**Kick-off memo: radio-controlled tracked slope mower with flail head**

Our road, dam and railway crews still cut steep banks with hand tools. They need a tracked mower that an operator drives by radio from safe ground. We expect to build 80 a year.

**Work**
- Mow grass and light scrub on slopes up to 60°, in any direction.
- Cut at least 1.1 m wide.
- Travel at 8 km/h on level ground.
- Run 3.5 hours at full power between refills.
- Raise the head at least 300 mm clear of the ground for kerbs and ramps.

**Size and mass**
- With the head on, in transport trim: at most 3.4 m long, 1.6 m wide and 1.25 m high without its beacon.
- At most 1,200 kg ready to mow, for our trailers.
- Mean ground pressure at most 25 kPa.
- At least 90 mm clear under the hull.

**Interfaces**
- The crews' other tools must fit. They weigh up to 300 kg, centred up to 400 mm ahead of the hitch face, and need 50 l/min of oil.
- They hang by two hooks over the top edge of a plate. Two M16 bolts lock them, 430 mm apart and 60 mm below that edge.
- The warning beacon fits a 24 mm spigot to DIN 14620.
- Electrics are 12 V, like the service vans.

**Safety and environment**
- Radio control must work at 150 m.
- If the radio link drops or the stop button is pressed, the tool drive must shut off and the machine must stop and hold itself on the slope.
- The rear bodywork will meet branches and posts. Its protection should take a 1 kN push.
- Expect rain, mud, stones in the cut, and chaff that clogs air inlets within minutes.
- If it has an engine, that engine must meet EU Stage V.

Processes and suppliers are open.

# The design

## What a 60° bank asks

I size for 1,050 kg with the head on, 10.3 kN. Up a 60° slope the pull is 10.3 × sin 60° = 8.9 kN, or about 9.4 kN with rolling drag. Across the slope the machine tips when its centre of gravity stands higher than half its track width divided by tan 60°. Facing up, it tips back unless that centre lies 1.73 times its height ahead of the rear idler's axle. Grip needs a coefficient of tan 60° = 1.73, which only cleats or spikes that bite can give.

## Stance, power and drive

| Choice | Option | At the brief's limits | Result |
|---|---|---|---|
| Stance | Fixed, 1,280 mm | Centre of gravity must lie below 370 mm | Too little margin with an engine on board |
| | Fixed, 1,700 mm | Wider than the 1.6 m transport limit | Out |
| | **Sliding, 1,280 to 1,700 mm** | Centre of gravity may reach 491 mm | Chosen |
| Power | Battery | 3.5 h × 18.5 kW = 65 kWh, about 430 kg at 150 Wh/kg; replaces 125 kg of engine and fuel | About 1,355 kg, out |
| | **Diesel, 18.5 kW** | Under 19 kW, Stage V sets no particle-number limit | Chosen |
| Track drive | Shafts and gearboxes | Each shaft must telescope 210 mm | Out |
| | **Hydraulic motor in each track** | Hoses follow the slide | Chosen |
| Flail drive | Motor in line with the rotor | About 90 mm more width; stones strike its shaft directly | Out |
| | **Motor above, belt down** | Belt softens the blows | Chosen |

## Pull and speed from one engine

The engine turns five pumps in line: two 21 cm³ travel pumps, a 21 cm³ tool pump and a double gear pump for charge oil and cylinders.

- **Torque:** the track's cords run at 93 mm radius. Each side needs 4.7 kN × 0.093 m = 437 N m; the 200 cm³ wheel motor is rated at 670 N m.
- **Speed:** 285 rpm × 0.584 m gives 10 km/h and takes 57 l/min. The pump displaces 63 l/min at 3,000 rpm.
- **Power:** at about 70% efficiency, 13 kW reaches the tracks. That climbs 60° at 1.4 m/s with the flail off. Mowing uphill is slower, so the controller cuts travel first when engine speed sags.

Taper roller bearings and a spring-applied brake are inside the motor. A 100 × 40 box arm and two ribs stiffen the 8 mm side plate that carries it.

## Slides that can carry the whole machine

Two 80 × 80 × 8 beams per track run in 100 × 100 × 5 tubes across the hull. If one extended track carries everything and the raised head shifts it onto the front slide, that beam takes 10.3 kN at 327 mm from its bush: 3.37 kN m / 44,400 mm³ = 76 MPa, or 228 MPa with threefold shock. The tube sees 96 and 288 MPa at the hull's side. S355 yields at 355 MPa, so it stands single shocks; fatigue at the tube's welds has to be worked out.

An acetal bush at the tube's mouth and an acetal shoe on the beam's end need no grease. The bush then sees 32.6 kN / (60 × 80 mm) = 6.8 MPa, or 20 with shock; creep and edge pressure need a test.

One 40/25 × 210 cylinder moves each side. Across a 60° bank it must hold at most 8.9 kN; the uphill one pulls with its weaker rod side, 13.8 kN at 180 bar. Load-holding valves keep the width.

## Raising the tool by pulling

Two 50/25 × 180 cylinders lie above the lift pivot and raise the arms as they shorten. A 300 kg tool centred 840 mm from the pivot needs 2.5 kN m, or 2.6 with the frame. The shortest lever is 166 mm, at −10°. Two rod sides at 180 bar give 53 kN × 0.166 m = 8.8 kN m there; I rate the lift at 4 kN m, under half of that.

Each lift arm is 12 mm plate. At the notch for the cross tube the tool causes about 14 MPa.

Two tension springs balance roughly 650 N of the head's weight, so its roller presses the turf less.

## A rotor that meets stones

Sixteen pairs of 5 mm blades hang on a 139.7 × 5 tube at 76 mm pitch. Their tips run at 176 mm radius: 0.176 × 314 rad/s = 55 m/s. The blades swing back when they strike, and their two spirals balance each other.

The 19 cm³ motor takes 57 l/min at 3,000 rpm and is rated at 55 N m. On pulleys of 132 mm datum diameter this is 55 / 0.066 = 833 N of belt pull, for a banded belt with two ribs, whose maker must confirm it for shocks at only 1 m length. The rotor's bearing units allow 3,800 rpm.

## Chaff, hoses and the stop circuit

Radiator and oil cooler have their own reversing fans, which blow the slotted screens clean. A pot of nearly one litre round the fuel suction keeps the engine fed when the fuel runs to one side.

Track hoses leave through the hull's side and make a loop behind the rear slide, which opens as the track moves out. Tool hoses arch forward in a fabric sleeve. The loom keeps mostly left, away from the exhaust.

Two relays in series feed the valves, the fuel solenoid and the coil of the pump actuators' relay. The stop button or the receiver opens them. The brake valve then drains and springs close the brakes. In work, with lamps and both fans on, the loads draw about 620 W; the 55 A alternator gives 660 W. That is too close for estimates: measure both hot, or fit a larger one.

## Eighty a year: no dies or moulds

Even the most numerous made pieces, blades and their lugs, reach only 2,560 a year.

| Pieces | Material | Process and what it asks |
|---|---|---|
| Hull, posts, lift, track frames | S355; outer side plates S235 | Laser, saw, weld; pin bores finished after welding |
| Belly guard, decks, bulkheads | S235, 3 to 8 mm | Laser, brake; 1 mm shims take up weld spread at front bulkhead, tank shelf and front deck |
| Hoods, panels, tanks | DC01, 2 mm; fuel tank top S235, 3 mm | Laser, brake, weld; flat facets only |
| Screens | DC01, 1 mm | Turret punch, brake; plain bend lines |
| Rollers, idlers, axles, sprockets | C45 | Turn; grind seats; harden sprocket teeth |
| Lift and cylinder pins, tension axles | 42CrMo4 | Turn; grind the axles' bearing seats |
| Bushes, shoes | Acetal | Mill in two set-ups |
| Flail blades | 450 HB wear steel | Laser, bend, grind |
| Guard | S235 tube | Bend, cope, weld |
| Valve block | 6061-T6 | Drill and ream from five sides |
| Heat shield | Stainless 304 | Punch, brake |

Engine, pumps, motors, cylinders, coolers, tracks, bearings and electrics except the controller board are bought.

## Build order and service

1. Weld the hull; fit the lift switch, width cylinders and fuel tank.
2. Lower engine and pumps in as one pack; add the radiator.
3. Drop in bulkhead, tank shelf and front deck.
4. Pin on the lift; slide in the complete track units.
5. Fit belly guard, covers and tube guard, then the rear hood and head.

The lid and left panel open for engine service. The front hood tips forward, and the rear hood draws off four pins.

## Check against the brief

| Target | Verdict |
|---|---|
| 60° slopes | To be tested: pull suffices; balance, grip, brake holding and engine lubrication are unproven. Find the centre of gravity first, and shift mass if it lies wrong |
| 1.1 m cut | Met, 1,215 mm |
| 8 km/h | Met by calculation, 10 km/h |
| 3.5 h at full power | To be tested; 25 l at about 6 l/h gives 4.2 h |
| Head raised 300 mm | Met: about 345 mm at the roller brackets, 325 mm with these set low |
| 3.4 × 1.6 × 1.25 m | Met, 3.00 × 1.43 × 1.09 m |
| 1,200 kg | To be tested: estimated at 1,050 kg, to be weighed with all fluids |
| 25 kPa mean | Met: 10.3 kN / (2 × 230 × 1,095 mm) = 20 kPa |
| 90 mm under the hull | Met, 107 mm below the belly's screw heads |
| 300 kg tools | Met, rated 4 against 2.6 kN m |
| 50 l/min | Met, about 60 |
| Hitch, beacon spigot, 12 V | Met: M16 bolts 430 mm apart, 60 mm below the edge; 24 mm; 12 V |
| Radio at 150 m, safe stop | To be tested; receiver rated for 200 m |
| 1 kN on the guard | Not shown: the lower rails alone see 609 N m / 3,347 mm³ = 182 MPa if they share it, but one pushed up or down at its corner up to 340, above S235's 235 MPa. Work out the upper hoop's help or thicken the tube, then test |
| Stage V | Open until the bought engine's type approval is in |
| Rain, mud, stones, chaff | To be tested: sealing, chain curtain and the fans' cleaning |

I accept the right panel's small opening; the rest stays open:

- At full width each track runs about 240 mm outside the cut and flattens standing grass; the crews have yet to say if that will do.
- Facing down a steep bank, the head must stay on the ground to prevent tipping forward. With a tilt sensor on its board and an inductive switch in the hull's left side, the controller refuses to lift it there, or to drive onto such a bank with it raised. The switch sees the lift arm until this is about 6° up, 58 mm at the roller, so a broken wire reads as raised. The limit angle has to be worked out from the centre of gravity measured with the heaviest tool raised.
- Beside each track the lower motor rib clears the ground by only 58 mm, and the side plate's edge by 50 mm. The plate stands above the track's band, but the rib juts 10 mm inward past it. If the 90 mm must hold here too, the rib has to be cut back by that much.
- The track tensioners have no recoil spring, so a trapped stone loads the eye bolts directly. Calculate them for it, or add the spring.
- The relief springs outweigh the empty lift frame, which must be driven down to change tools. It jumps up if the oil pressure goes, so a lock pin, set from beside the hull, must hold it down. That need is missed: the pin's seat in hull and arm and its rest while mowing have to be worked out, and it must stand the 8.8 kN m with which the cylinders could raise against it.
- With an anti-cavitation valve in its motor, the rotor would spin on by itself. The motor has a braking valve instead, which holds its return at 150 bar whenever the tool drive shuts off. That brakes with 45 N m, less than the 55 N m that the belt carries in work, and stops the rotor in 0.26 kg m² × 314 rad/s / 45 N m = 1.8 s; stopping time and belt load have to be tested.
- The right panel opens only 17.7° before it meets the guard.

The model that follows still lacks the lock pin. It can't be released until the pin is in and the limit angle is set.

design.py (build123d, millimetres) builds the pieces and their assembly, and ends with product, the parts list, where each made piece names the folder of its shop programs. Part 1 of 6:

FILE: design.py
"""Radio-controlled tracked slope mower with a flail head: x to the right, y forward, z up."""
import functools
import math

from build123d import *
from build123d.topology import SkipClean


FIT_UP = 0.3  # play of a tube or boss in the hole that it is welded into

# ---------------------------------------------------------------- track units; x from the middle of the track, places as (y, z)
TRACK_X, TRACK_W, BAND_T, CLEAT_H, CLEATS = 525, 230, 16, 22, 40
LUG_W, LUG_H = 36, 18  # drive lugs inside the band
WHEEL_R, ROLLER_R, WHEEL_W, GROOVE_W, GROOVE_H = 85, 62, 104, 44, 22
TREAD = BAND_T + CLEAT_H
SPROCKET, IDLER, TOP_ROLLER = (490, TREAD + WHEEL_R), (-605, TREAD + WHEEL_R), (20, 415)
ROLLERS = [(y, TREAD + ROLLER_R) for y in (-440, -260, -25, 220)]
PLATE_X, INNER_T, OUTER_T, LIP = 62, 8, 5, 35
BEARING_D, BEARING_BORE, BEARING_W, BEARING_X, AXLE_D, WHEEL_BORE = 62, 25, 17, 24, 32, 55  # 6305-2RS
SLEEVE_D, SEAL_W, SEAL_X = 35, 7, 44.5  # DIN 3760 shaft seal 35 x 62 x 7 outside each bearing
TEETH, ROOT_R, RING_W, RING_SEAT, HUB_CIRCLE, HUB_X, MOTOR_CIRCLE = 8, 65.5, 24, 130, 80, 66, 124
MUD_WINDOW, MUD_WINDOW_R = (22, 13), 72.5
RING_CIRCLE, RING_COUNTERBORE_D, RING_COUNTERBORE_H, RING_THREAD = 148, 11, 6.5, 9  # screws of the sprocket's ring
WASHER_T, EYE_T, EYE_WASHER_T, EYE_BOLT_D, EYE_BOLT_L, TENSION_LUG_T, TENSION_REACH = 8, 17, 4, 16, 130, 12, 72
MOTOR_ARM_W, MOTOR_ARM_H, MOTOR_ARM_WALL, MOTOR_ARM_Z, MOTOR_ARM_END = 100, 40, 4, 192, 404
MOTOR_RIB_YS, MOTOR_RIB_ZS, MOTOR_RIB_DEPTH = (200, 400, 525), (62, 184), 55

# ---------------------------------------------------------------- width slides
BEAM_YS, BEAM_Z, BEAM, BEAM_WALL, BEAM_START = (-165, 105), 182, 80, 8, 22
GUIDE, GUIDE_WALL, GUIDE_END, FLANGE_T, SHOE_T, SHOE_SLEEVE, SLIDE_PLAY = 100, 5, 428, 8, 8, 50, 1
BUSH_W, BUSH_L, BUSH_T, BUSH_DEPTH = 156, 108, 10, 50
WIDEN = 210  # each side: 1280 to 1700 over the tracks
WIDTH_CYLINDER_Y, WIDTH_EYE_XS = sum(BEAM_YS) / 2, (40, 425)
PIN_D, EYE_W, LUG_T, FORK, CLIP_GAP = 20, 25, 12, 26.5, 0.8

# ---------------------------------------------------------------- hull
HULL_X, HULL_T, HULL_REAR, HULL_FRONT, HULL_LOW, HULL_TOP = 224, 6, -961, 606, 370, 430
BELLY = [(HULL_REAR, 321), (-865, 225), (-330, 116), (440, 116), (HULL_FRONT, 282)]
BAR_W, BAR_T, BAR_HOLE_X = 40, 8, 160
POST_YS, POST_X, POST_TOP, POST_KNEE, RIB_T, WEB_T = (-153, 62), 373, 690, 590, 8, 10
TANK_BAR_YS, TANK_BAR_Z = (120, 576), 330
SHIM_T, SHIM_W = 1, 30  # bulkhead, shelf and front deck drop in with this gap on each side

# ---------------------------------------------------------------- hoods and covers
SKIN_T, DECK_Z, DECK_T, BODY_X = 2, 868, 4, 240
BULKHEAD_Y, BULKHEAD_T = -285, 3
REAR_HOOD = [(-1031, 980), (-1185, 973), (-1258, 840), (-1035, 362), (-968, 362)]
FRONT_HOOD = [(-55, 872), (305, 880), (503, 795), (580, 588), (622, 437)]
FRONT_HOOD_X, FRONT_HOOD_TAPER, FRONT_DECK_Z, FRONT_DECK_T = 212, 0.12, 436, 8
BORDER, SCREEN_LAP = 22, 9
PANEL_X, PANEL_YS, PANEL_KNEE, PANEL_FOOT = 295, (-915, -290), 480, 405
SHIELD_X, SHIELD_T = 380, 1.5
LID_HINGE, LID_SLOPE, LID_X, LID_L, LID_T, HINGE_T = (-335, 874), 9.7, 208, 690, 3, 6
WELL_Y, WELL_W, WELL_L, WELL_DEPTH, WELL_RIM = -421, 94, 86, 27, 6
BEACON, SPIGOT_D, SPIGOT_WALL = (-88, -912), 24, 3
RIGHT_PANEL_OPEN, FRONT_HOOD_OPEN = 17.7, 128.8  # degrees, until they meet the guard and the tool
HOOD_PINS, HOOD_PIN_D, HOOD_PIN_COLLAR, HOOD_PIN_L, HOOD_PIN_TIP, HOOD_LUG_T, HOOD_DRAW = ((220, 420), (220, 846)), 10, 11, 20, 8, 4, 55  # the rear hood hangs on them
TRIM_T, TRIM_W, TRIM_GRIP = 2, 10, 0.2  # each lip is drawn so far into the sheet that it grips
GAS_L, GAS_STROKE, GAS_RISE, STAY_T, STAY_W, STAY_DROP, STAY_LUG_H = 265, 100, 9, 6, 26, 75, 16  # gas springs of the lid and the left panel
TANK_X, TANK_YS, TANK_Z, SHELF_Z = 236, (-275, -62), 545, 529

# ---------------------------------------------------------------- tube guard and lamps
GUARD_X, GUARD_REAR, GUARD_CORNER, GUARD_FLAT = 412, -1342, -1262, 215
UPPER_D, UPPER_Z, UPPER_KNEE, LOWER_D, LOWER_Z, LOWER_KNEE = 30, 1065, -442, 42, 866, -125
UPPER_WALL, LOWER_WALL, UPRIGHT_WALL = 2, 3, 2
UPRIGHT_D, UPRIGHT_Y, GUARD_FOOT_T, GUARD_END_Z = 28, -713, 8, 702
CROSSBAR_Y, CROSSBAR_Z, CROSSBAR_W, CROSSBAR_H = -350, 1000, 50, 40
LAMP_X, LAMP_Y, LAMP_FOOT_Z, LAMP_SIZE = 319, -408, 955, 114

# ---------------------------------------------------------------- front lift
PIVOT, LIFT_BASE, LIFT_EYE, LIFT_RANGE = (330, 290), (100, 540), (590, 420), (-10, 35)
LIFT_X, SPRING_X, BOSS_D, PIVOT_D, HULL_BOSS_L, ARM_BOSS_L = 284, 362, 60, 25, 40, 76
CHEEK_X, CHEEK_T, ARM_BORE = 321, 10, 32
HITCH_Y, HITCH_T, HITCH_ZS, HITCH_X = 760, 10, (170, 440), 330
CROSS_TUBE_W, CROSS_TUBE_H, CROSS_TUBE_WALL, CROSS_TUBE_Z = 60, 80, 4, 280

# ---------------------------------------------------------------- flail head
HEAD_X, HEAD_SIDE_T, SKID_T, HOUSING_T, RIB_X = 621, 12, 8, 4, 150
HOUSING = [(HITCH_Y + 2 * HITCH_T, 150), (HITCH_Y + 2 * HITCH_T, 200), (1035, 400), (1275, 400), (1345, 365), (1385, 285), (1595, 285), (1595, 255)]
ROTOR, FLAIL_MOTOR, GROUND_ROLLER_D, GROUND_ROLLER_Y = (1160, 205), (1065, 482), 114.3, 870
ROTOR_D, ROTOR_WALL, ROTOR_HALF, FLAILS, FLAIL_PITCH, FLAIL_PIN_R = 139.7, 5, 612, 16, 76, 102
PULLEY_D, PULLEY_W, PULLEY_X, COVER_X, MOTOR_X = 132, 44, 679, 735, 575
BELT_SLACKEN, BELT_TIGHTEN = 22, 8  # travel of the flail motor in its slots
CURTAIN, CURTAIN_XS, CURTAIN_SPAN, CHAINS, CHAIN_PITCH = (1622, 265), (-465, -155, 155, 465), 290, 11, 26

# ---------------------------------------------------------------- power pack and electrics
ENGINE_Y, CRANK_Z, PUMP_PLATE_T, REGISTER_L = -400, 410, 14, 4
MOUNT_X, MOUNT_YS, MOUNT_H, BEARER_Z = 180, (-790, -430), 45, 300
TRAVEL_PUMP_L, TOOL_PUMP_L, GEAR_PUMP_L = 135, 150, 130
PUMP_MOUNT_X, PUMP_MOUNT_Y, PUMP_MOUNT_D, PUMP_BRACKET_T = 130, 12, 50, 8
RADIATOR_Z, COOLER_Y, STAND_Y, STAND_Z = 675, 125, -48, 790
BOARD_W, BOARD_L, BOARD_T, BOX_Z = 170, 110, 1.6, 660

# ---------------------------------------------------------------- features that the pieces share
X, Y, Z = Vector(1, 0, 0), Vector(0, 1, 0), Vector(0, 0, 1)
SIDES = (1, -1)  # right, left
CUT = Mode.SUBTRACT
FAR = 3000
CLEAR = {3: 3.4, 4: 4.5, 5: 5.5, 6: 6.6, 8: 9, 10: 11, 12: 13.5, 16: 17.5}  # ISO 273 medium
PITCH = {3: 0.5, 4: 0.7, 5: 0.8, 6: 1, 8: 1.25, 10: 1.5, 12: 1.75, 16: 2}
MESH_T, MESH = 1, dict(hole=(20, 2.5), pitch=(24, 7), edge=6)
SHIELD_MESH = dict(hole=9, pitch=(14, 12), edge=8)


def polar(r, angle, about=(0, 0)):
    return about[0] + r * math.cos(math.radians(angle)), about[1] + r * math.sin(math.radians(angle))


def ring_of(diameter, count, start=0, about=(0, 0)):
    return [polar(diameter / 2, start + 360 * k / count, about) for k in range(count)]


def grid(us, vs):
    return [(u, v) for u in us for v in vs]


def both(half):
    """A whole outline from its right half."""
    return [*half, *[(-p[0], *p[1:]) for p in reversed(half) if p[0]]]


def between(a, b, f):
    return tuple(p + (q - p) * f for p, q in zip(a, b))


def outline(points, r=0, mode=Mode.ADD):
    """A polygon in the open sketch. Corners take radius r, or the third number of their point."""
    corners = [Vector(*p[:2]) for p in points]
    radii = [p[2] if len(p) > 2 else r for p in points]
    if sum(a.cross(b).Z for a, b in zip(corners, corners[1:] + corners[:1])) < 0:
        corners, radii = corners[::-1], radii[::-1]
    runs, edges = [], []
    for k, (p, radius) in enumerate(zip(corners, radii)):
        back, on = (corners[k - 1] - p).normalized(), (corners[(k + 1) % len(corners)] - p).normalized()
        half = math.radians(back.get_angle(on)) / 2
        runs.append((p + back * (radius / math.tan(half)), p + (back + on).normalized() * (radius / math.sin(half) - radius), p + on * (radius / math.tan(half))))
    for run, following, radius in zip(runs, runs[1:] + runs[:1], radii):
        edges += [Edge.make_three_point_arc(*run)] if radius else []
        edges += [Edge.make_line(run[2], following[0])] if (run[2] - following[0]).length > 1e-6 else []
    add(Face(Wire(edges)), mode=mode)


def holes(d, points):
    with Locations(*points):
        Circle(d / 2, mode=CUT)


def slots(length, d, points, angle=0):
    with Locations(*points):
        SlotOverall(length, d, rotation=angle, mode=CUT)


def windows(w, h, r, points):
    with Locations(*points):
        RectangleRounded(w, h, r, mode=CUT)


def seat(point, way, across=None):
    """A place whose z looks along way; for a screw, the face under its head."""
    way = Vector(way).normalized()
    return Plane(point, x_dir=across or (X if abs(way.X) < 0.9 else Y) - way * way.dot(X if abs(way.X) < 0.9 else Y), z_dir=way).location


def sunk(seats, depth):
    return [at * Pos(0, 0, -depth) for at in seats]


def behind(seats, grip):
    """The places of the nuts on these screws."""
    return [at * Pos(0, 0, -grip) * Rot(180, 0, 0) for at in seats]


def drill(d, seats, depth=16):
    """Holes under the seats, in the open part."""
    with Locations(*sunk(seats, depth / 2 - 0.5)):
        Cylinder(d / 2, depth + 1, mode=CUT)


def block(xs, ys, zs, r=0, along=Axis.Z, mode=Mode.ADD):
    """A box between limits, with its edges along one axis rounded."""
    (x0, x1), (y0, y1), (z0, z1) = sorted(xs), sorted(ys), sorted(zs)
    box = Solid.make_box(x1 - x0, y1 - y0, z1 - z0, Plane((x0, y0, z0)))
    add(box.fillet(r, box.edges().filter_by(along)) if r else box, mode=mode)


def rod(d, a, b, mode=Mode.ADD):
    way = Vector(b) - Vector(a)
    add(Solid.make_cylinder(d / 2, way.length, Plane(a, z_dir=way)), mode=mode)


def turned(profile, mode=Mode.ADD):
    """A profile of (diameter, z), revolved about z."""
    with BuildSketch(Plane.XZ) as section:
        outline([(d / 2, z) for d, z in profile])
    revolve(section.sketch, Axis.Z, mode=mode)


def prism(plane, points, amount, r=0, mode=Mode.ADD, either=False):
    with BuildSketch(plane) as face:
        outline(points, r)
    extrude(face.sketch, amount, dir=plane.z_dir, both=either, mode=mode)


def bent_tube(points, d, wall, r):
    """Tube, or rod if wall is 0, bent through the points."""
    with BuildLine() as path:
        FilletPolyline(*points, radius=r)
    with BuildSketch(Plane(points[0], z_dir=Vector(points[1]) - Vector(points[0]))) as section:
        Circle(d / 2)
        if wall:
            Circle(d / 2 - wall, mode=CUT)
    sweep(section.sketch, path.wire())


def facet_plane(points):
    corners = [Vector(p) for p in points]
    normal = sum((a.cross(b) for a, b in zip(corners, corners[1:] + corners[:1])), Vector())
    return Plane(corners[0], x_dir=corners[1] - corners[0], z_dir=normal)


def inset(corners, gaps):
    """A flat polygon in space with each edge moved inward by its gap."""
    corners = [Vector(p) for p in corners]
    normal, moved = facet_plane(corners).z_dir, []
    for k, p in enumerate(corners):
        a, b = normal.cross((p - corners[k - 1]).normalized()), normal.cross((corners[(k + 1) % len(corners)] - p).normalized())
        c = a.dot(b)
        moved.append(p + (a * (gaps[k - 1] - c * gaps[k]) + b * (gaps[k] - c * gaps[k - 1])) / (1 - c * c))
    return moved


def perforated(corners, t, hole, pitch, edge):
    """A facet full of holes of (length, width), or round and staggered ones of one diameter, in rows along its first edge. One solid a band of rows."""
    plane, stagger = facet_plane(corners), not isinstance(hole, tuple)
    long, wide = (hole, hole) if stagger else hole
    blank = Face(Wire.make_polygon([plane.to_local_coords(p) for p in corners]))
    flat = [Vector(*tuple(plane.to_local_coords(p))[:2]) for p in corners]
    ways = [(b - a).normalized() for a, b in zip(flat, flat[1:] + flat[:1])]
    walls = [(Z.cross(w), Z.cross(w).dot(p) + edge + (hole / 2 if stagger else (long * abs(w.Y) + wide * abs(w.X)) / 2)) for p, w in zip(flat, ways)]
    low, high = edge + wide / 2, max(p.Y for p in flat) - edge - wide / 2
    count, middle = int((high - low - 0.2) / pitch[1]) + 1, (flat[1].X - flat[0].X) / 2
    rim = Wire.make_circle(hole / 2) if stagger else Wire.make_rect(long, wide)
    bands, rims, start = [], [], -FAR
    for row in range(count):
        v, shift = (low + high - (count - 1) * pitch[1]) / 2 + row * pitch[1], middle + pitch[0] / 2 * (row % 2) * stagger
        rims += [rim.moved(Pos(u, v)) for u in (shift + k * pitch[0] for k in range(-60, 61)) if all(n.X * u + n.Y * v >= limit for n, limit in walls)]
        if len(rims) > 60 and row < count - 3 or row == count - 1:
            end = v + pitch[1] / 2 if row < count - 1 else FAR
            band = blank & Face(Wire.make_polygon([(-FAR, start), (FAR, start), (FAR, end), (-FAR, end)]))
            bands.append(Solid.extrude(Face(band.face().outer_wire(), rims), Z * -t).moved(plane.location))
            rims, start = [], end
    return bands


def folded(t, facets, inward, r=None, pierce=None, plain=()):
    """Sheet of thickness t, folded from flat facets that are given by their corners on one skin.
    The metal of the first lies toward inward; each further one is bent, at inside radius r, from an
    earlier one along whose edge it lies. pierce: the hole, pitch and margin of a
    perforation, which the plain facets, by their numbers, are spared."""
    r, facets = r or t, [[Vector(p) for p in facet] for facet in facets]
    if facet_plane(facets[0]).z_dir.dot(Vector(inward)) > 0:
        facets[0] = facets[0][1::-1] + facets[0][:1:-1]
    gaps, bends = [[0] * len(facet) for facet in facets], []
    edges = lambda facet: list(enumerate(zip(facet, facet[1:] + facet[:1])))
    for k in range(1, len(facets)):
        def shared():
            for j in range(k):
                for m, (a, b) in edges(facets[j]):
                    for n, (p, q) in edges(facets[k]):
                        if all((v - a).cross((b - a).normalized()).length < 1e-3 for v in (p, q)) and 0 < ((p + q) / 2 - a).dot(b - a) < (b - a).dot(b - a):
                            return j, m, n, (b - a).normalized(), (q - p).dot(b - a) > 0
        if shared()[4]:
            facets[k] = facets[k][1::-1] + facets[k][:1:-1]
        j, m, n, along, _ = shared()
        up, on = facet_plane(facets[j]).z_dir, facet_plane(facets[k]).z_dir
        skin = r + t if up.cross(on).dot(along) > 0 else -r
        gaps[j][m] = gaps[k][n] = abs(skin) * math.tan(math.radians(up.get_angle(on)) / 2)
        bends.append((j, m, k, n, along, up, on, skin))
    flats = [inset(facet, gap) for facet, gap in zip(facets, gaps)]
    solids = []
    for k, flat in enumerate(flats):
        solids += perforated(flat, t, **pierce) if pierce and k not in plain else [Solid.extrude(Face(Wire.make_polygon(flat)), facet_plane(flat).z_dir * -t)]
    for j, m, k, n, along, up, on, skin in bends:
        (a, b), (p, q) = edges(flats[j])[m][1], edges(flats[k])[n][1]
        first, last = max(0, (q - a).dot(along)), min((b - a).length, (p - a).dot(along))
        centre, mid = a + along * first - up * skin, (up + on).normalized()
        arcs = [[centre + way * radius for way in (up, mid, on)] for radius in (skin, skin - t)]
        sector = Wire([*(Edge.make_three_point_arc(*arc) for arc in arcs), *(Edge.make_line(arcs[0][i], arcs[1][i]) for i in (0, 2))])
        solids.append(Solid.extrude(Face(sector), along * (last - first)))
    with SkipClean():
        sheet = solids[0].fuse(*solids[1:], glue=True, tol=1e-4) if solids[1:] else solids[0]
    add(sheet, clean=not pierce)


def wrap(profile, half):
    """Facets across x through a profile of (y, z); half is their half width, or a function of y."""
    w = half if callable(half) else lambda y: half
    return [[(w(a[0]), *a), (-w(a[0]), *a), (-w(b[0]), *b), (w(b[0]), *b)] for a, b in zip(profile, profile[1:])]


def run(profile, y0, y1):
    """Facets along y through a profile of (x, z)."""
    return [[(a[0], y0, a[1]), (a[0], y1, a[1]), (b[0], y1, b[1]), (b[0], y0, b[1])] for a, b in zip(profile, profile[1:])]


def shifted(profile, gap):
    """An open profile, moved to its left by gap."""
    ways = [(Vector(*b) - Vector(*a)).normalized() for a, b in zip(profile, profile[1:])]
    lefts = [Vector(-w.Y, w.X) for w in ways]
    return [tuple(Vector(*p) + (a + b) * (gap / (1 + a.dot(b))))[:2] for p, a, b in zip(profile, lefts[:1] + lefts, lefts + lefts[-1:])]


def along(a, b, distance):
    return between(a, b, distance / math.dist(a, b))


def left_of(at):
    """The same place on the other side of the machine."""
    plane, other = Plane(at), lambda v: Vector(-v.X, v.Y, v.Z)
    return Plane(other(plane.origin), x_dir=other(plane.x_dir), z_dir=other(plane.z_dir)).location


def pair(places):
    """Places on the right, then the same on the left."""
    return [*places, *map(left_of, places)]


def across(x, points, way=1):
    """Seats that look along x, at points (y, z)."""
    return [seat((x, *p), X * way) for p in points]


def handed(part, side):
    return part.part if side > 0 else mirror(part.part, Plane.YZ)


def box_section(w, h, wall, length):
    """A length of box tube, w along y and h along z, from x = 0."""
    with BuildSketch(Plane.YZ) as section:
        RectangleRounded(w, h, 2 * wall)
        RectangleRounded(w - 2 * wall, h - 2 * wall, wall, mode=CUT)
    extrude(section.sketch, length)


# ---------------------------------------------------------------- standard parts
HEXAGON = {5: (8, 3.5, 4.7), 6: (10, 4, 5.2), 8: (13, 5.3, 6.8), 10: (16, 6.4, 8.4), 12: (18, 7.5, 10.8), 16: (24, 10, 14.8)}  # across flats, head, nut


@functools.cache
def standard(name):
    """A screw, nut or threaded rod by its standard's name."""
    kind, size = name.split(" M")
    d, length = (float(v or 0) for v in size.partition("x")[::2])
    with BuildPart() as part:
        if length:
            turned([(0, -length), (0.85 * d, -length), (d, -length + 0.6), (d, 0), (0, 0)])
        if kind in ("ISO4017", "ISO4032", "ISO7040"):
            flats, head, nut = HEXAGON[d]
            with BuildSketch():
                RegularPolygon(flats / 2, 6, major_radius=False)
            extrude(amount=head if length else nut)
        if kind == "ISO7040":
            turned([(0, nut), (0.94 * flats, nut), (0.8 * flats, nut + 0.3 * d), (0, nut + 0.3 * d)])
        if kind == "ISO4762":
            turned([(0, 0), (1.5 * d + 1, 0), (1.5 * d + 1, 0.9 * d), (1.4 * d, d), (0, d)])
        if kind == "ISO7380":
            turned([(0, 0), (1.75 * d, 0), (1.75 * d, 0.08 * d), (1.58 * d, 0.22 * d), (0.72 * d, 0.55 * d), (0, 0.55 * d)])
        if kind == "ISO7045":
            turned([(0, 0), (2.4 * d - 1.6, 0), (2.4 * d - 1.6, 0.35 * d), (1.1 * d, 0.8 * d), (0, 0.8 * d)])
        if kind in ("ISO4762", "ISO7380", "ISO4026"):
            with BuildSketch(Plane.XY.offset({"ISO4762": d, "ISO7380": 0.55 * d, "ISO4026": 0}[kind])):
                RegularPolygon(0.33 * d, 6)
            extrude(amount=-0.38 * d, mode=CUT)
        if not length:
            Cylinder(d / 2, 4 * d, mode=CUT)
    return part.part


WELD_NUT = {6: (10, 5, 8), 8: (14, 6.5, 10.5)}  # DIN 929: across flats, height, the hole for its collar


def weld_nut(d):
    flats, height, hole = WELD_NUT[d]
    with BuildPart() as part:
        with BuildSketch():
            RegularPolygon(flats / 2, 6, major_radius=False)
        extrude(amount=height)
        rod(hole - 0.2, (0, 0, -0.8), (0, 0, 0))
        Cylinder(d / 2, 4 * d, mode=CUT)
    return part.part


def ring(outer, bore, width, start=0):
    with BuildPart() as part:
        turned([(bore, start), (outer, start), (outer, start + width), (bore, start + width)])
    return part.part


def circlip(outer, bore, width):
    with BuildPart() as part:
        add(ring(outer, bore, width))
        block((0, outer), (-2, 2), (-1, width + 1), mode=CUT)
    return part.part


def grommet(hole, wall):
    """For a wall from z = 0 downward."""
    lip, bore = hole + 8, hole - 6
    with BuildPart() as part:
        turned([(bore, 3), (lip - 2, 3), (lip, 0), (hole, 0), (hole, -wall), (lip, -wall), (lip - 2, -wall - 3), (bore, -wall - 3)])
    return part.part


def tube_plug(d, wall):
    with BuildPart() as part:
        turned([(0, 4), (d - 4, 4), (d, 0), (d - 2 * wall + 0.04, 0), (d - 2 * wall + 0.04, -10), (d - 2 * wall - 2, -12), (d - 2 * wall - 4, -12), (d - 2 * wall - 4, 0), (0, 0)])
    return part.part


def make_bearing_inner_ring():
    return ring(36.6, BEARING_BORE, BEARING_W)


def make_bearing_outer_ring():
    with BuildPart() as part:
        turned([(36.7, 0.3), (52, 0.3), (52, 0), (BEARING_D, 0), (BEARING_D, BEARING_W), (52, BEARING_W), (52, BEARING_W - 0.3), (36.7, BEARING_W - 0.3)])
    return part.part


def make_shaft_seal():
    """Its lip opens toward +z, against the dirt."""
    lip = SLEEVE_D - 0.08
    with BuildPart() as part:
        turned([(BEARING_D, 0), (BEARING_D, SEAL_W), (BEARING_D - 4, SEAL_W), (BEARING_D - 4, 2), (42, 2), (40, SEAL_W - 1), (lip, SEAL_W - 1.5), (lip, SEAL_W - 2.5), (38, 0)])
    return part.part


def cylinder_eye(x, way):
    rod(2 * PIN_D, (x, -EYE_W / 2, 0), (x, EYE_W / 2, 0))
    block((x, x + way * 32), (-EYE_W / 2, EYE_W / 2), (-16, 16))
    rod(PIN_D + 0.2, (x, -EYE_W, 0), (x, EYE_W, 0), CUT)


def cylinder_barrel(bore, closed, stroke):
    """Base pin along y at the origin, the rod toward +x, G1/4 ports toward +z."""
    front, piston = closed - 36, 42
    with BuildPart() as part:
        rod(bore + 10, (30, 0, 0), (front, 0, 0))
        chamfer(part.edges().filter_by(GeomType.CIRCLE), 2)
        cylinder_eye(0, 1)
        for x in (piston + 4, piston + 28 + stroke):
            rod(21, (x, 0, 0), (x, 0, bore / 2 + 15))
            rod(13.2, (x, 0, bore / 2 + 3), (x, 0, bore), CUT)
        rod(bore, (piston, 0, 0), (piston + 32 + stroke, 0, 0), CUT)
        rod(25.1, (piston, 0, 0), (front, 0, 0), CUT)
    return part.part


def cylinder_rod(bore, closed):
    with BuildPart() as part:
        rod(bore - 0.1, (42, 0, 0), (74, 0, 0))
        rod(25, (74, 0, 0), (closed - 24, 0, 0))
        cylinder_eye(closed, -1)
    return part.part


def grooved_pin(d, grip, head):
    """A pin from under its head at z = 0 down through the grip, with the groove for a DIN 471 circlip; head is the profile above."""
    shank, groove, clip = d - 0.1, {20: 19, 25: 23.9}[d], -grip - CLIP_GAP
    with BuildPart() as part:
        turned([(0, clip - 5.5), (shank - 2, clip - 5.5), (shank, clip - 4.5), (shank, clip - 1.3), (groove, clip - 1.3), (groove, clip), (shank, clip), (shank, 0), *head])
    return part.part


def plain_head(d):
    return [(d, 0), (d, 5), (d - 2, 6), (0, 6)]


PIN_GRIP = FORK + 2 * LUG_T


def make_cylinder_pin():
    return grooved_pin(PIN_D, PIN_GRIP, plain_head(28))


# ---------------------------------------------------------------- track units
WHEELS = [(*SPROCKET, WHEEL_R), (*TOP_ROLLER, ROLLER_R), (*IDLER, WHEEL_R)]
LEAVES = [math.degrees(math.atan2(b[1] - a[1], b[0] - a[0]) - math.acos((a[2] - b[2]) / math.dist(a[:2], b[:2]))) for a, b in zip(WHEELS, WHEELS[1:] + WHEELS[:1])]
SIDE_PLATE = [(-670, 100), (-635, 62), (440, 62), (455, 212), (40, 447), (0, 447), (-640, 174), (-670, 145)]
AXLES = [*ROLLERS, TOP_ROLLER, IDLER]
BEAM_SCREWS, GUIDE_SCREWS, SHOE_SCREWS = grid((-17, 17), (-60, 60)), grid((-64, 64), (-36, 36)), [(-20, 0), (20, 0)]
GUIDE_BORE = GUIDE - 2 * GUIDE_WALL
TENSIONERS = [(TOP_ROLLER, -Z), (IDLER, Y)]
HANDLES = [((-290, 255), 20), ((255, 205), -20)]
END_PLATE_T, HUB_SCREWS = 10, ring_of(HUB_CIRCLE, 8)
PORT_FLAT, MOTOR_PORTS = 37, [(20, -13, -99), (20, 13, -99), (13, -9, -80), (13, 9, -80)]  # hose, x and z on the motor: forward, reverse, drain, brake


def track_loop(rise):
    """The way of the band round its wheels, this far outside its inner face."""
    edges = []
    for k, (y, z, r) in enumerate(WHEELS):
        start, (yn, zn, rn) = LEAVES[k - 1], WHEELS[(k + 1) % 3]
        end = start + (LEAVES[k] - start) % 360
        edges.append(Edge.make_three_point_arc(*(polar(r + rise, a, (y, z)) for a in (start, (start + end) / 2, end))))
        edges.append(Edge.make_line(polar(r + rise, end, (y, z)), polar(rn + rise, end, (yn, zn))))
    return edges


def track_stations(phase):
    """A place for each pitch along the cords, from under the sprocket: y along the track, z outward."""
    edges, places = track_loop(BAND_T / 2), []
    pitch = sum(e.length for e in edges) / CLEATS
    for k in range(CLEATS):
        s, i = (k + phase) * pitch, 0
        while s > edges[i].length:
            s, i = s - edges[i].length, i + 1
        p, way = edges[i].position_at(s / edges[i].length), edges[i].tangent_at(s / edges[i].length)
        places.append(seat((0, p.X, p.Y), (0, way.Y, -way.X)))
    return places


def make_rubber_track():
    edge, swing, thick = TRACK_W / 2 - 3, 15, 10
    zigzag = [(-edge, -swing), (-edge / 2, swing), (0, -swing + 4), (edge / 2, swing), (edge, -swing)]
    with BuildPart() as cleat:
        prism(Plane.XY, [(x, y + thick / 2) for x, y in zigzag] + [(x, y - thick / 2) for x, y in zigzag[::-1]], BAND_T / 2 + CLEAT_H)
        for x, y in ((-edge + 14, 6), (0, 3), (edge - 14, 6)):  # bosses for screw-in spikes
            rod(24, (x, y, 0), (x, y, BAND_T / 2 + 11))
            rod(8, (x, y + 2, BAND_T / 2 + 3), (x, y + 2, BAND_T / 2 + 11), CUT)
    with BuildPart() as lug:
        prism(Plane.YZ, [(-15, 0), (-15, -BAND_T / 2), (-9, -BAND_T / 2 - LUG_H), (9, -BAND_T / 2 - LUG_H), (15, -BAND_T / 2), (15, 0)], LUG_W / 2, either=True)
    with BuildPart() as part:
        with BuildSketch(Plane.YZ):
            add(Face(Wire(track_loop(BAND_T))))
            add(Face(Wire(track_loop(0))), mode=CUT)
        extrude(amount=TRACK_W / 2, both=True)
        add([at * feature.part for at in track_stations(0.5) for feature in (cleat, lug)])
        split(bisect_by=Plane.XY)  # the tread flattens on the ground
    return part.part


def around(points):
    """Points (y, z) about each beam."""
    return [(y + u, BEAM_Z + v) for y in BEAM_YS for u, v in points]


def axle_holes():
    """Idler and top roller reach through slots with their axles."""
    slot = BEARING_BORE + 0.5
    holes(CLEAR[12], ROLLERS)
    slots(slot + 26, slot, [(TOP_ROLLER[0], TOP_ROLLER[1] - 10)], 90)
    slots(slot + 44, slot, [(IDLER[0] - 8, IDLER[1])])


def make_inner_plate():
    with BuildPart() as part:
        with BuildSketch(Plane.YZ):
            outline([*SIDE_PLATE[:2], (165, 62), (185, 50), (530, 50), (564, 90), (564, 156), (545, 183), *SIDE_PLATE[4:]], 15)
            axle_holes()
            windows(BEAM + FIT_UP, BEAM + FIT_UP, 2 * BEAM_WALL, around([(0, 0)]))
            holes(90.4, [SPROCKET])  # pilot of the wheel motor
            holes(CLEAR[10], ring_of(MOTOR_CIRCLE, 4, 45, SPROCKET))
        extrude(amount=INNER_T / 2, both=True)
    return part.part


MOTOR_ARM_START = BEAM_YS[1] + BEAM / 2


def make_motor_arm():
    """Boxes the inner plate from the front beam to the sprocket, against the track's pull and the ground's push."""
    with BuildPart() as part:
        box_section(MOTOR_ARM_W, MOTOR_ARM_H, MOTOR_ARM_WALL, MOTOR_ARM_END - MOTOR_ARM_START)
    return part.part


def make_motor_arm_cap():
    with BuildPart() as part:
        with BuildSketch(Plane.YZ):
            RectangleRounded(MOTOR_ARM_W - MOTOR_ARM_WALL, MOTOR_ARM_H - MOTOR_ARM_WALL, 1.5 * MOTOR_ARM_WALL)
        extrude(amount=MOTOR_ARM_WALL)
    return part.part


def make_motor_rib():
    """One above and one below the wheel motor: they stiffen its seat, and its hoses lie between them."""
    start, full, end = MOTOR_RIB_YS
    with BuildPart() as part:
        with BuildSketch():
            outline([(0, start), (-10, start), (-MOTOR_RIB_DEPTH, full, 30), (-MOTOR_RIB_DEPTH, end, 30), (0, end)])
        extrude(amount=RIB_T / 2, both=True)
    return part.part


def outer_plate(side):
    corners = [(PLATE_X, *p) for p in SIDE_PLATE]
    lips = [(along(SIDE_PLATE[1], SIDE_PLATE[2], 10), along(SIDE_PLATE[2], SIDE_PLATE[1], 45)), (along(SIDE_PLATE[5], SIDE_PLATE[6], 70), along(SIDE_PLATE[6], SIDE_PLATE[5], 10))]
    with BuildPart() as part:
        folded(OUTER_T, [corners, *([(PLATE_X, *a), (PLATE_X, *b), (PLATE_X + LIP, *b), (PLATE_X + LIP, *a)] for a, b in lips)], X)
        with BuildSketch(Plane.YZ.offset(PLATE_X)):
            Rectangle(FAR, FAR)
            axle_holes()
            holes(CLEAR[10], around(BEAM_SCREWS))
            windows(44, 44, 5, around([(0, 0)]))
            holes(144, [SPROCKET])
        extrude(amount=LIP, mode=Mode.INTERSECT)
    return handed(part, side)


def make_outer_plate_right():
    return outer_plate(1)


def make_outer_plate_left():
    return outer_plate(-1)


HANDLE_PATH, HANDLE_D, HANDLE_BEND = [(0, -65, 0), (40, -65, 0), (40, 65, 0), (0, 65, 0)], 10, 15


def make_handle():
    with BuildPart() as part:
        bent_tube(HANDLE_PATH, HANDLE_D, 0, HANDLE_BEND)
    return part.part


def make_tension_lug():
    """A fork, into which the eye bolt drops with its two nuts."""
    middle, top = WASHER_T + EYE_T / 2, WASHER_T + EYE_T + 7
    with BuildPart() as part:
        with BuildSketch(Plane.YZ):
            outline([(-24, 0), (24, 0), (24, top, 8), (-24, top, 8)])
            slots(CLEAR[EYE_BOLT_D] + 2 * top, CLEAR[EYE_BOLT_D], [(0, middle + top)], 90)
        extrude(amount=TENSION_LUG_T)
    return part.part


def make_slot_washer():
    return ring(50, BEARING_BORE + 0.4, WASHER_T)


def make_eye_bolt():
    with BuildPart() as part:
        Cylinder(EYE_BOLT_D, EYE_T, align=(Align.CENTER, Align.CENTER, Align.MIN))
        rod(EYE_BOLT_D, (0, 0, EYE_T / 2), (EYE_BOLT_L, 0, EYE_T / 2))
        Cylinder(EYE_BOLT_D / 2, 3 * EYE_T, mode=CUT)
    return part.part


def wheel(r):
    """Twin treads with a groove for the lugs, and at each end a seat for a bearing, its DIN 472 circlip and a shaft seal."""
    end, clip, bore = WHEEL_W / 2, BEARING_X + BEARING_W, BEARING_D - 0.02  # N7
    outside = [(2 * r - 2 * GROOVE_H, GROOVE_W / 2), (2 * r, GROOVE_W / 2), (2 * r, end - 2), (2 * r - 4, end)]
    inside = [(BEARING_D + 2, end), (bore, end - 1), (bore, clip + 2.2), (BEARING_D + 3, clip + 2.2), (BEARING_D + 3, clip), (bore, clip), (bore, BEARING_X), (WHEEL_BORE, BEARING_X)]
    with BuildPart() as part:
        turned(outside + inside + [(d, -z) for d, z in reversed(outside + inside)])
    return part.part


def make_track_roller():
    return wheel(ROLLER_R)


def make_idler():
    return wheel(WHEEL_R)


def tapped_hole(d, z, way, depth, pitch=None):
    """The profile of a blind tapped hole on the axis, from its mouth at z."""
    pitch = pitch or PITCH[d]
    floor = depth + 3 * pitch
    return [(d, z), (d, z + way * depth), (d - pitch, z + way * depth), (d - pitch, z + way * floor), (0, z + way * (floor + 0.3 * (d - pitch)))]


JOURNAL = BEARING_BORE - 0.014  # g6: the axle stands still, so only the outer rings are pressed


def make_axle():
    half = [(AXLE_D, BEARING_X), (JOURNAL, BEARING_X), (JOURNAL, PLATE_X - 1), (BEARING_BORE - 2, PLATE_X), *tapped_hole(12, PLATE_X, -1, 24)]
    with BuildPart() as part:
        turned(half + [(d, -z) for d, z in reversed(half)])
    return part.part


TENSION_SHOULDER, TENSION_TIP = PLATE_X + OUTER_T + WASHER_T - 1, PLATE_X + OUTER_T + WASHER_T + EYE_T - 1


def make_tension_axle():
    """Its journals slide in the side plates' slots, and its spigots carry the track's pull into the eye bolts."""
    spigot = EYE_BOLT_D - 0.1
    half = [(AXLE_D, BEARING_X), (JOURNAL, BEARING_X), (JOURNAL, TENSION_SHOULDER - 1), (BEARING_BORE - 2, TENSION_SHOULDER), (spigot, TENSION_SHOULDER), (spigot, TENSION_TIP - 1), (spigot - 2, TENSION_TIP),
            *tapped_hole(8, TENSION_TIP, -1, 20)]
    with BuildPart() as part:
        turned(half + [(d, -z) for d, z in reversed(half)])
    return part.part


SLEEVE_L = PLATE_X - BEARING_X - BEARING_W


def make_seal_sleeve():
    """Spaces a bearing's inner ring from the side plate; the shaft seal runs on it."""
    bore = BEARING_BORE + 0.05
    with BuildPart() as part:
        turned([(bore + 1, 0), (SLEEVE_D, 0), (SLEEVE_D, SLEEVE_L - 1.5), (SLEEVE_D - 1, SLEEVE_L), (bore, SLEEVE_L), (bore, 0.5)])
    return part.part


RING_GRIP = 0.09  # press fit of the inner tread
RING_SCREWS = [seat((*p, RING_COUNTERBORE_H - GROOVE_W / 2 - RING_W), -Z) for p in ring_of(RING_CIRCLE, TEETH // 2, 1.5 * 360 / TEETH)]  # one into every other tooth
RING_HOLES = sunk(RING_SCREWS, RING_W - RING_COUNTERBORE_H)
TOOTH_GAP = [(ROOT_R, -13, 10.5), (WHEEL_R + 16, -22, 10.5), (WHEEL_R + 16, 22, 10.5), (ROOT_R, 13, 10.5)]


def make_sprocket():
    """Outer tread, teeth and the seat of the inner tread; it closes over the motor's hub. z is the track's x."""
    teeth, tread, tip = GROOVE_W / 2, GROOVE_W / 2 + RING_W, 2 * WHEEL_R - 4
    with BuildPart() as part:
        turned([(114, -tread), (RING_SEAT - 2, -tread), (RING_SEAT + RING_GRIP, -tread + 1), (RING_SEAT + RING_GRIP, -teeth), (tip, -teeth), (tip, teeth), (2 * WHEEL_R, teeth), (2 * WHEEL_R, tread - 2), (tip, tread),
                (128, tread), (128, HUB_X - 3), (122, HUB_X), (50, HUB_X), (50, 53), (52, 52), (114, 52)])
        for k in range(TEETH):
            prism(Plane.XY.rotated((0, 0, 360 * k / TEETH)), TOOTH_GAP, teeth, mode=CUT, either=True)
        with BuildSketch(Plane.XY.offset(teeth)):  # the lugs push mud out through the outer tread
            with PolarLocations(MUD_WINDOW_R, TEETH):
                SlotOverall(*MUD_WINDOW, rotation=90)
        extrude(amount=RING_W, mode=CUT)
        drill(CLEAR[10], [Pos(*p, HUB_X) for p in HUB_SCREWS], 14)
        for at in RING_HOLES:
            blind_hole(at, 6 - PITCH[6], RING_THREAD + 3 * PITCH[6], 6, RING_THREAD)
    return part.part


def make_sprocket_ring():
    """The inner tread. Its press fit centres it, and its screws hold it against the side thrust of the track's lugs."""
    back, front = -GROOVE_W / 2 - RING_W, -GROOVE_W / 2
    with BuildPart() as part:
        turned([(RING_SEAT, back), (2 * WHEEL_R - 4, back), (2 * WHEEL_R, back + 2), (2 * WHEEL_R, front), (RING_SEAT + 2, front), (RING_SEAT, front - 1)])
        drill(CLEAR[6], RING_SCREWS, RING_W)
        drill(RING_COUNTERBORE_D, sunk(RING_SCREWS, -RING_COUNTERBORE_H), RING_COUNTERBORE_H)
    return part.part


def make_wheel_motor():
    """Flange on the inner plate, gear set inside the sprocket, brake inboard, with the ports on a flat that looks rearward."""
    with BuildPart() as part:
        turned([(0, -112), (84, -112), (90, -109), (90, -PLATE_X), (144, -PLATE_X), (144, -48), (108, -48), (108, -4), (102, -4), (102, 2), (108, 2), (108, 33), (40.1, 33), (40.1, 10), (70.2, 10), (70.2, -20), (0, -20)])
        drill(10, [seat((*p, -PLATE_X), -Z) for p in ring_of(MOTOR_CIRCLE, 4, 45)], 14)
        block((-45, 45), (-45, -PORT_FLAT), (-112, -72), mode=CUT)
        for d, x, z in MOTOR_PORTS:
            drill(d, [seat((x, -PORT_FLAT, z), -Y)], 14)
    return part.part


def make_wheel_motor_hub():
    with BuildPart() as part:
        turned([(0, -19.9), (70, -19.9), (70, 9.9), (40, 9.9), (40, 34), (100, 34), (100, 52), (49.95, 52), (49.95, 60), (0, 60)])
        drill(10, [Pos(*p, 52) for p in HUB_SCREWS], 18)
    return part.part


def make_slide_beam():
    with BuildPart() as part:
        box_section(BEAM, BEAM, BEAM_WALL, TRACK_X + PLATE_X - END_PLATE_T - BEAM_START - FLANGE_T)
    return part.part


def make_beam_end_plate():
    with BuildPart() as part:
        with BuildSketch(Plane.YZ):
            outline(both([(30, -74), (BEAM / 2 + 3, -BEAM / 2), (BEAM / 2 + 3, BEAM / 2), (30, 74)]), 10)
            holes(10, BEAM_SCREWS)
            holes(20, [(0, 0)])  # vents the beam
        extrude(amount=END_PLATE_T)
    return part.part


def make_beam_cap():
    with BuildPart() as part:
        with BuildSketch(Plane.YZ):
            RectangleRounded(BEAM - 2, BEAM - 2, 2 * BEAM_WALL)
            holes(8, SHOE_SCREWS)
        extrude(amount=FLANGE_T)
    return part.part


def make_slide_shoe():
    """A cup over the beam's end: its walls carry the track's load, its two screws only keep it on."""
    with BuildPart() as part:
        with BuildSketch(Plane.XY.offset(SHOE_T)):
            RectangleRounded(GUIDE_BORE - SLIDE_PLAY, GUIDE_BORE - SLIDE_PLAY, 6)
            holes(CLEAR[8], SHOE_SCREWS)
        extrude(amount=-SHOE_T - SHOE_SLEEVE)
        with BuildSketch():
            RectangleRounded(BEAM + SLIDE_PLAY, BEAM + SLIDE_PLAY, 11)
        extrude(amount=-SHOE_SLEEVE, mode=CUT)
    return part.part


def make_slide_bush():
    with BuildPart() as part:
        with BuildSketch():
            RectangleRounded(BUSH_W, BUSH_L, 10)
            holes(CLEAR[8], GUIDE_SCREWS)
        extrude(amount=-BUSH_T)
        with BuildSketch():
            RectangleRounded(GUIDE_BORE - 0.8, GUIDE_BORE - 0.8, 6)
        extrude(amount=BUSH_DEPTH)
        with BuildSketch():
            RectangleRounded(BEAM + SLIDE_PLAY, BEAM + SLIDE_PLAY, 11)
        extrude(amount=BUSH_DEPTH, both=True, mode=CUT)
    return part.part


def make_cylinder_lug():
    """Its pin at the origin, its foot 30 along x."""
    with BuildPart() as part:
        with BuildSketch():
            outline([(30, -36), (30, 36), (-24, 22, 20), (-24, -22, 20)])
            holes(PIN_D, [(0, 0)])
        extrude(amount=LUG_T / 2, both=True)
    return part.part


WIDTH_CLOSED = WIDTH_EYE_XS[1] - WIDTH_EYE_XS[0]


def make_width_cylinder_barrel():
    return cylinder_barrel(40, WIDTH_CLOSED, WIDEN)


def make_width_cylinder_rod():
    return cylinder_rod(40, WIDTH_CLOSED)


def on_tracks(places):
    return pair([Pos(TRACK_X, 0, 0) * at for at in places])


INNER_FACE, OUTER_FACE = -PLATE_X - INNER_T, PLATE_X + OUTER_T
MOTOR_AT = [seat((side * TRACK_X, *SPROCKET), X * side, Z * -side) for side in SIDES]
SPROCKET_AT = [at * Rot(0, 0, 180 / TEETH) for at in MOTOR_AT]
WHEEL_AT = on_tracks(across(0, AXLES))
TENSION_AT = on_tracks([seat((x, *axle), X * way, pull) for x, way in ((INNER_FACE, -1), (OUTER_FACE, 1)) for axle, pull in TENSIONERS])
BEAM_AT = pair([Pos(0, y, BEAM_Z) for y in BEAM_YS])
ENDS = [Location(), Rot(180, 0, 0)]
WIDTH_AT = pair([seat((WIDTH_EYE_XS[0], WIDTH_CYLINDER_Y, BEAM_Z), Y, X)])
WIDTH_PINS = [Pos(side * x, WIDTH_CYLINDER_Y, BEAM_Z + PIN_GRIP / 2) for x in WIDTH_EYE_XS for side in SIDES]
FORK_LEVELS = (-(FORK + LUG_T) / 2, (FORK + LUG_T) / 2)


# ---------------------------------------------------------------- hull
HULL_FACE, INSET_X = HULL_X + HULL_T, HULL_X - SHIM_T
BULKHEAD_SCREWS = pair(across(HULL_FACE, grid((-312,), (312, 348))))
SHELF_SCREWS = pair(across(HULL_FACE, grid((-235, 15), (408,))))
FRONT_DECK_SCREWS = pair(across(HULL_FACE, grid((260, 560), (405,))))
PANEL_LATCH_YS = (-820, -620, -420)
OIL_FILTER_Y = 150
OIL_FILTER_SCREWS = across(-HULL_FACE, grid((OIL_FILTER_Y - 22, OIL_FILTER_Y + 22), (450,)), -1)
HOSE_PORT, HOSE_X, POST_FOOT = (-25, 318), 268, BEAM_Z + GUIDE / 2
TRACK_HOSE_ZS, TRACK_HOSE_X, HOSE_LOOP_Y = (345, 323, 304, 289), 392, -330
LIFT_EAR = [(215, HULL_TOP, 10), (85, POST_KNEE, 10), (30, POST_KNEE, 10), (-90, HULL_TOP, 10)]  # takes the pull of the lift cylinder
GUARD_SCREWS = grid((-105, 22), (620, 665))
REAR_LATCH_ZS, HOOD_SEAM = (470, 800), -966.5
RADIATOR_SCREWS = grid((-205, 205), (RADIATOR_Z - 140, RADIATOR_Z + 140))
LATCH_SCREW, KEEPER_SCREW, HINGE_SCREW = -18, 36, 15
LIFT_SWITCH, LIFT_SWITCH_GAP, LIFT_SWITCH_TAIL = (422, 245), 4, 13  # sees the left inner lift arm until this is raised by about 6 degrees
LIFT_SWITCH_AT = seat((-HULL_FACE, *LIFT_SWITCH), -X)


def hull_side(side):
    with BuildPart() as part:
        with BuildSketch(Plane.YZ):
            outline([BELLY[0], *((*p, 20) for p in BELLY[1:-1]), BELLY[-1], (HULL_FRONT, HULL_TOP), *LIFT_EAR, (BULKHEAD_Y + 5, HULL_TOP, 10), (BULKHEAD_Y + 5, HULL_LOW, 6), (HULL_REAR, HULL_LOW)])
            windows(GUIDE + FIT_UP, GUIDE + FIT_UP, 2 * GUIDE_WALL, around([(0, 0)]))
            windows(100, 64, 15, [(WIDTH_CYLINDER_Y, BEAM_Z)])
            windows(130, 92, 20, [HOSE_PORT])
            holes(BOSS_D + FIT_UP, [PIVOT])
            holes(CLEAR[8], [(at.position.Y, at.position.Z) for at in BULKHEAD_SCREWS + SHELF_SCREWS + FRONT_DECK_SCREWS + OIL_FILTER_SCREWS if at.position.X * side > 0])
            holes(6, [(y, HULL_LOW + 1 - KEEPER_SCREW) for y in PANEL_LATCH_YS])
            if side < 0:
                holes(12.5, [LIFT_SWITCH])
        extrude(amount=HULL_T / 2, both=True)
    return part.part


def make_hull_side_right():
    return hull_side(1)


def make_hull_side_left():
    return hull_side(-1)


def make_guide_tube():
    with BuildPart() as part:
        box_section(GUIDE, GUIDE, GUIDE_WALL, 2 * GUIDE_END)
    return part.part


def make_guide_flange():
    with BuildPart() as part:
        with BuildSketch(Plane.YZ):
            RectangleRounded(BUSH_W + 4, GUIDE + 20, 10)
            windows(GUIDE + FIT_UP, GUIDE + FIT_UP, 2 * GUIDE_WALL, [(0, 0)])
            holes(CLEAR[8], GUIDE_SCREWS)
        extrude(amount=-FLANGE_T)
    return part.part


def make_centre_lug():
    """Spans from one guide tube to the other and takes the bases of both width cylinders."""
    with BuildPart() as part:
        with BuildSketch():
            Rectangle(2 * WIDTH_EYE_XS[0] + 52, BEAM_YS[1] - BEAM_YS[0] - GUIDE)
            holes(PIN_D, grid((-WIDTH_EYE_XS[0], WIDTH_EYE_XS[0]), (0,)))
        extrude(amount=LUG_T / 2, both=True)
    return part.part


def make_cross_bar():
    with BuildPart() as part:
        with BuildSketch():
            Rectangle(2 * HULL_X, BAR_W)
            holes(8, grid((-BAR_HOLE_X, BAR_HOLE_X), (0,)))
        extrude(amount=-BAR_T)
    return part.part


BELLY_BARS = [seat((0, *along(BELLY[k], BELLY[k + 1], s)), (0, BELLY[k + 1][1] - BELLY[k][1], BELLY[k][0] - BELLY[k + 1][0])) for k, s in ((0, 75), (1, 330), (2, 70), (2, 600), (3, 150))]
SUMP_HOLE, FUEL_DRAIN = 150, (100, 200)  # the first lies behind the second bar
TANK_BARS = [Pos(0, y, TANK_BAR_Z) for y in TANK_BAR_YS]


def bar_screws(bars, grip):
    return [at * Pos(side * BAR_HOLE_X, 0, grip) for at in bars for side in SIDES]

def make_belly_guard():
    with BuildPart() as part:
        folded(4, wrap([along(*BELLY[:2], 8), *BELLY[1:-1], along(*BELLY[:-3:-1], 4)], HULL_FACE), -Z)
        drill(CLEAR[8], bar_screws(BELLY_BARS, 4), 6)
        drill(50, sunk([BELLY_BARS[1] * Pos(0, SUMP_HOLE, 0)], -4), 6)  # under the engine's drain plug
        drill(40, [seat((*FUEL_DRAIN, BELLY[2][1] - 4), -Z)], 6)
    return part.part


def make_hull_front():
    with BuildPart() as part:
        with BuildSketch(Plane.XZ):
            outline(both([(HULL_X, BELLY[-1][1] + 4), (HULL_X, HULL_TOP)]))
            slots(70, 30, grid((-150, 150), (385,)))  # lashing eyes
        extrude(amount=HULL_T)
    return part.part


REAR_LATCHES = pair([seat((BODY_X, HOOD_SEAM, z), X, -Y) for z in REAR_LATCH_ZS])
HOOD_PINS_AT = pair([seat((x, HULL_REAR - DECK_T, z), -Y, X) for x, z in HOOD_PINS])
GROMMET_D, FAN_LEAD = 50, seat((-120, HULL_REAR - DECK_T, 460), -Y)
DECK_REAR_SCREWS = [Pos(x, -935, DECK_Z) for x in (-150, 150)]


def leaves(hinges, way):
    """The screw seats of the fixed (-1) or the moving (1) leaves."""
    return [at * Pos(way * HINGE_SCREW, 0, 0) for at in hinges]


def latch_seats(latches, x):
    return [at * Pos(x, 0, 5) for at in latches]


def make_rear_bulkhead():
    y, top, reach = HULL_REAR - DECK_T, DECK_Z - DECK_T, -918
    with BuildPart() as part:
        folded(DECK_T, [[(x, y, z) for x, z in both([(BODY_X, BELLY[0][1]), (BODY_X, top)])],
                        *([(x, y, 385), (x, y, top - 14), (x, reach, top - 14), (x, reach, 385)] for x in (BODY_X, -BODY_X)),
                        [(-226, y, top), (226, y, top), (226, reach, top), (-226, reach, top)]], Y)
        prism(Plane.XZ.offset(-y), both([(175, RADIATOR_Z - 160), (175, RADIATOR_Z + 160)]), 6, 20, CUT, True)
        drill(CLEAR[8], [seat((x, y, z), -Y) for x, z in RADIATOR_SCREWS], 6)
        drill(GROMMET_D, [FAN_LEAD], 6)
        drill(WELD_NUT[8][2], DECK_REAR_SCREWS, 10)
        drill(WELD_NUT[6][2], latch_seats(REAR_LATCHES, LATCH_SCREW), 12)
        drill(HOOD_PIN_D + FIT_UP, HOOD_PINS_AT, 6)
    return part.part


def make_engine_bearer():
    with BuildPart() as part:
        with BuildSketch():
            outline([(HULL_X, MOUNT_YS[0] - 50), (HULL_X, MOUNT_YS[1] + 50), (MOUNT_X - 40, MOUNT_YS[1] + 40, 15), (MOUNT_X - 40, MOUNT_YS[0] - 40, 15)])
            holes(CLEAR[10], grid((MOUNT_X,), MOUNT_YS))
        extrude(amount=-BAR_T)
    return part.part


def make_shim():
    """Slid round a screw from one side."""
    with BuildPart() as part:
        with BuildSketch():
            RectangleRounded(SHIM_W, SHIM_W, 3)
            slots(SHIM_W + CLEAR[8], CLEAR[8], [(-SHIM_W / 2, 0)])
        extrude(amount=-SHIM_T)
    return part.part


def post_rib(inner_edge, hose_ways=()):
    with BuildPart() as part:
        with BuildSketch(Plane.XZ):
            outline([(HULL_FACE, POST_FOOT), (CHEEK_X + CHEEK_T + 4, POST_FOOT), (POST_X, 450), (POST_X, POST_TOP), (320, POST_TOP, 20), *inner_edge])
            for way in hose_ways:
                windows(44, 104, 16, [way])
        extrude(amount=-RIB_T)
    return part.part


def make_post_rib():
    return post_rib([(250, POST_KNEE, 20), (250, 450), (HULL_FACE, HULL_TOP)], [(HOSE_X, HOSE_PORT[1])])  # clear of the oil tank


def make_lift_rib():
    return post_rib([(250, POST_KNEE, 20), (HULL_FACE, POST_KNEE)])


def make_post_stay():
    """Ties the lift rib, where the cylinder pulls at it, back to the rear guide tube."""
    rear, front = POST_YS[0] + RIB_T, POST_YS[1]
    with BuildPart() as part:
        with BuildSketch(Plane.YZ):
            outline([(rear, POST_FOOT), (rear + 22, POST_FOOT), (front, 500), (front, POST_KNEE), (30, POST_KNEE), (rear, 330)])
        extrude(amount=CHEEK_T / 2, both=True)
    return part.part


def make_pivot_cheek():
    """Carries the outer end of the lift's pivot pin."""
    (y, z), root = PIVOT, POST_YS[1] + RIB_T
    with BuildPart() as part:
        with BuildSketch(Plane.YZ):
            outline([(root, POST_FOOT), (BEAM_YS[1] + GUIDE / 2, POST_FOOT), (y + 45, z - 48, 35), (y + 45, z + 42, 35), (root, 400)])
            holes(PIVOT_D, [PIVOT])
        extrude(amount=CHEEK_T / 2, both=True)
    return part.part
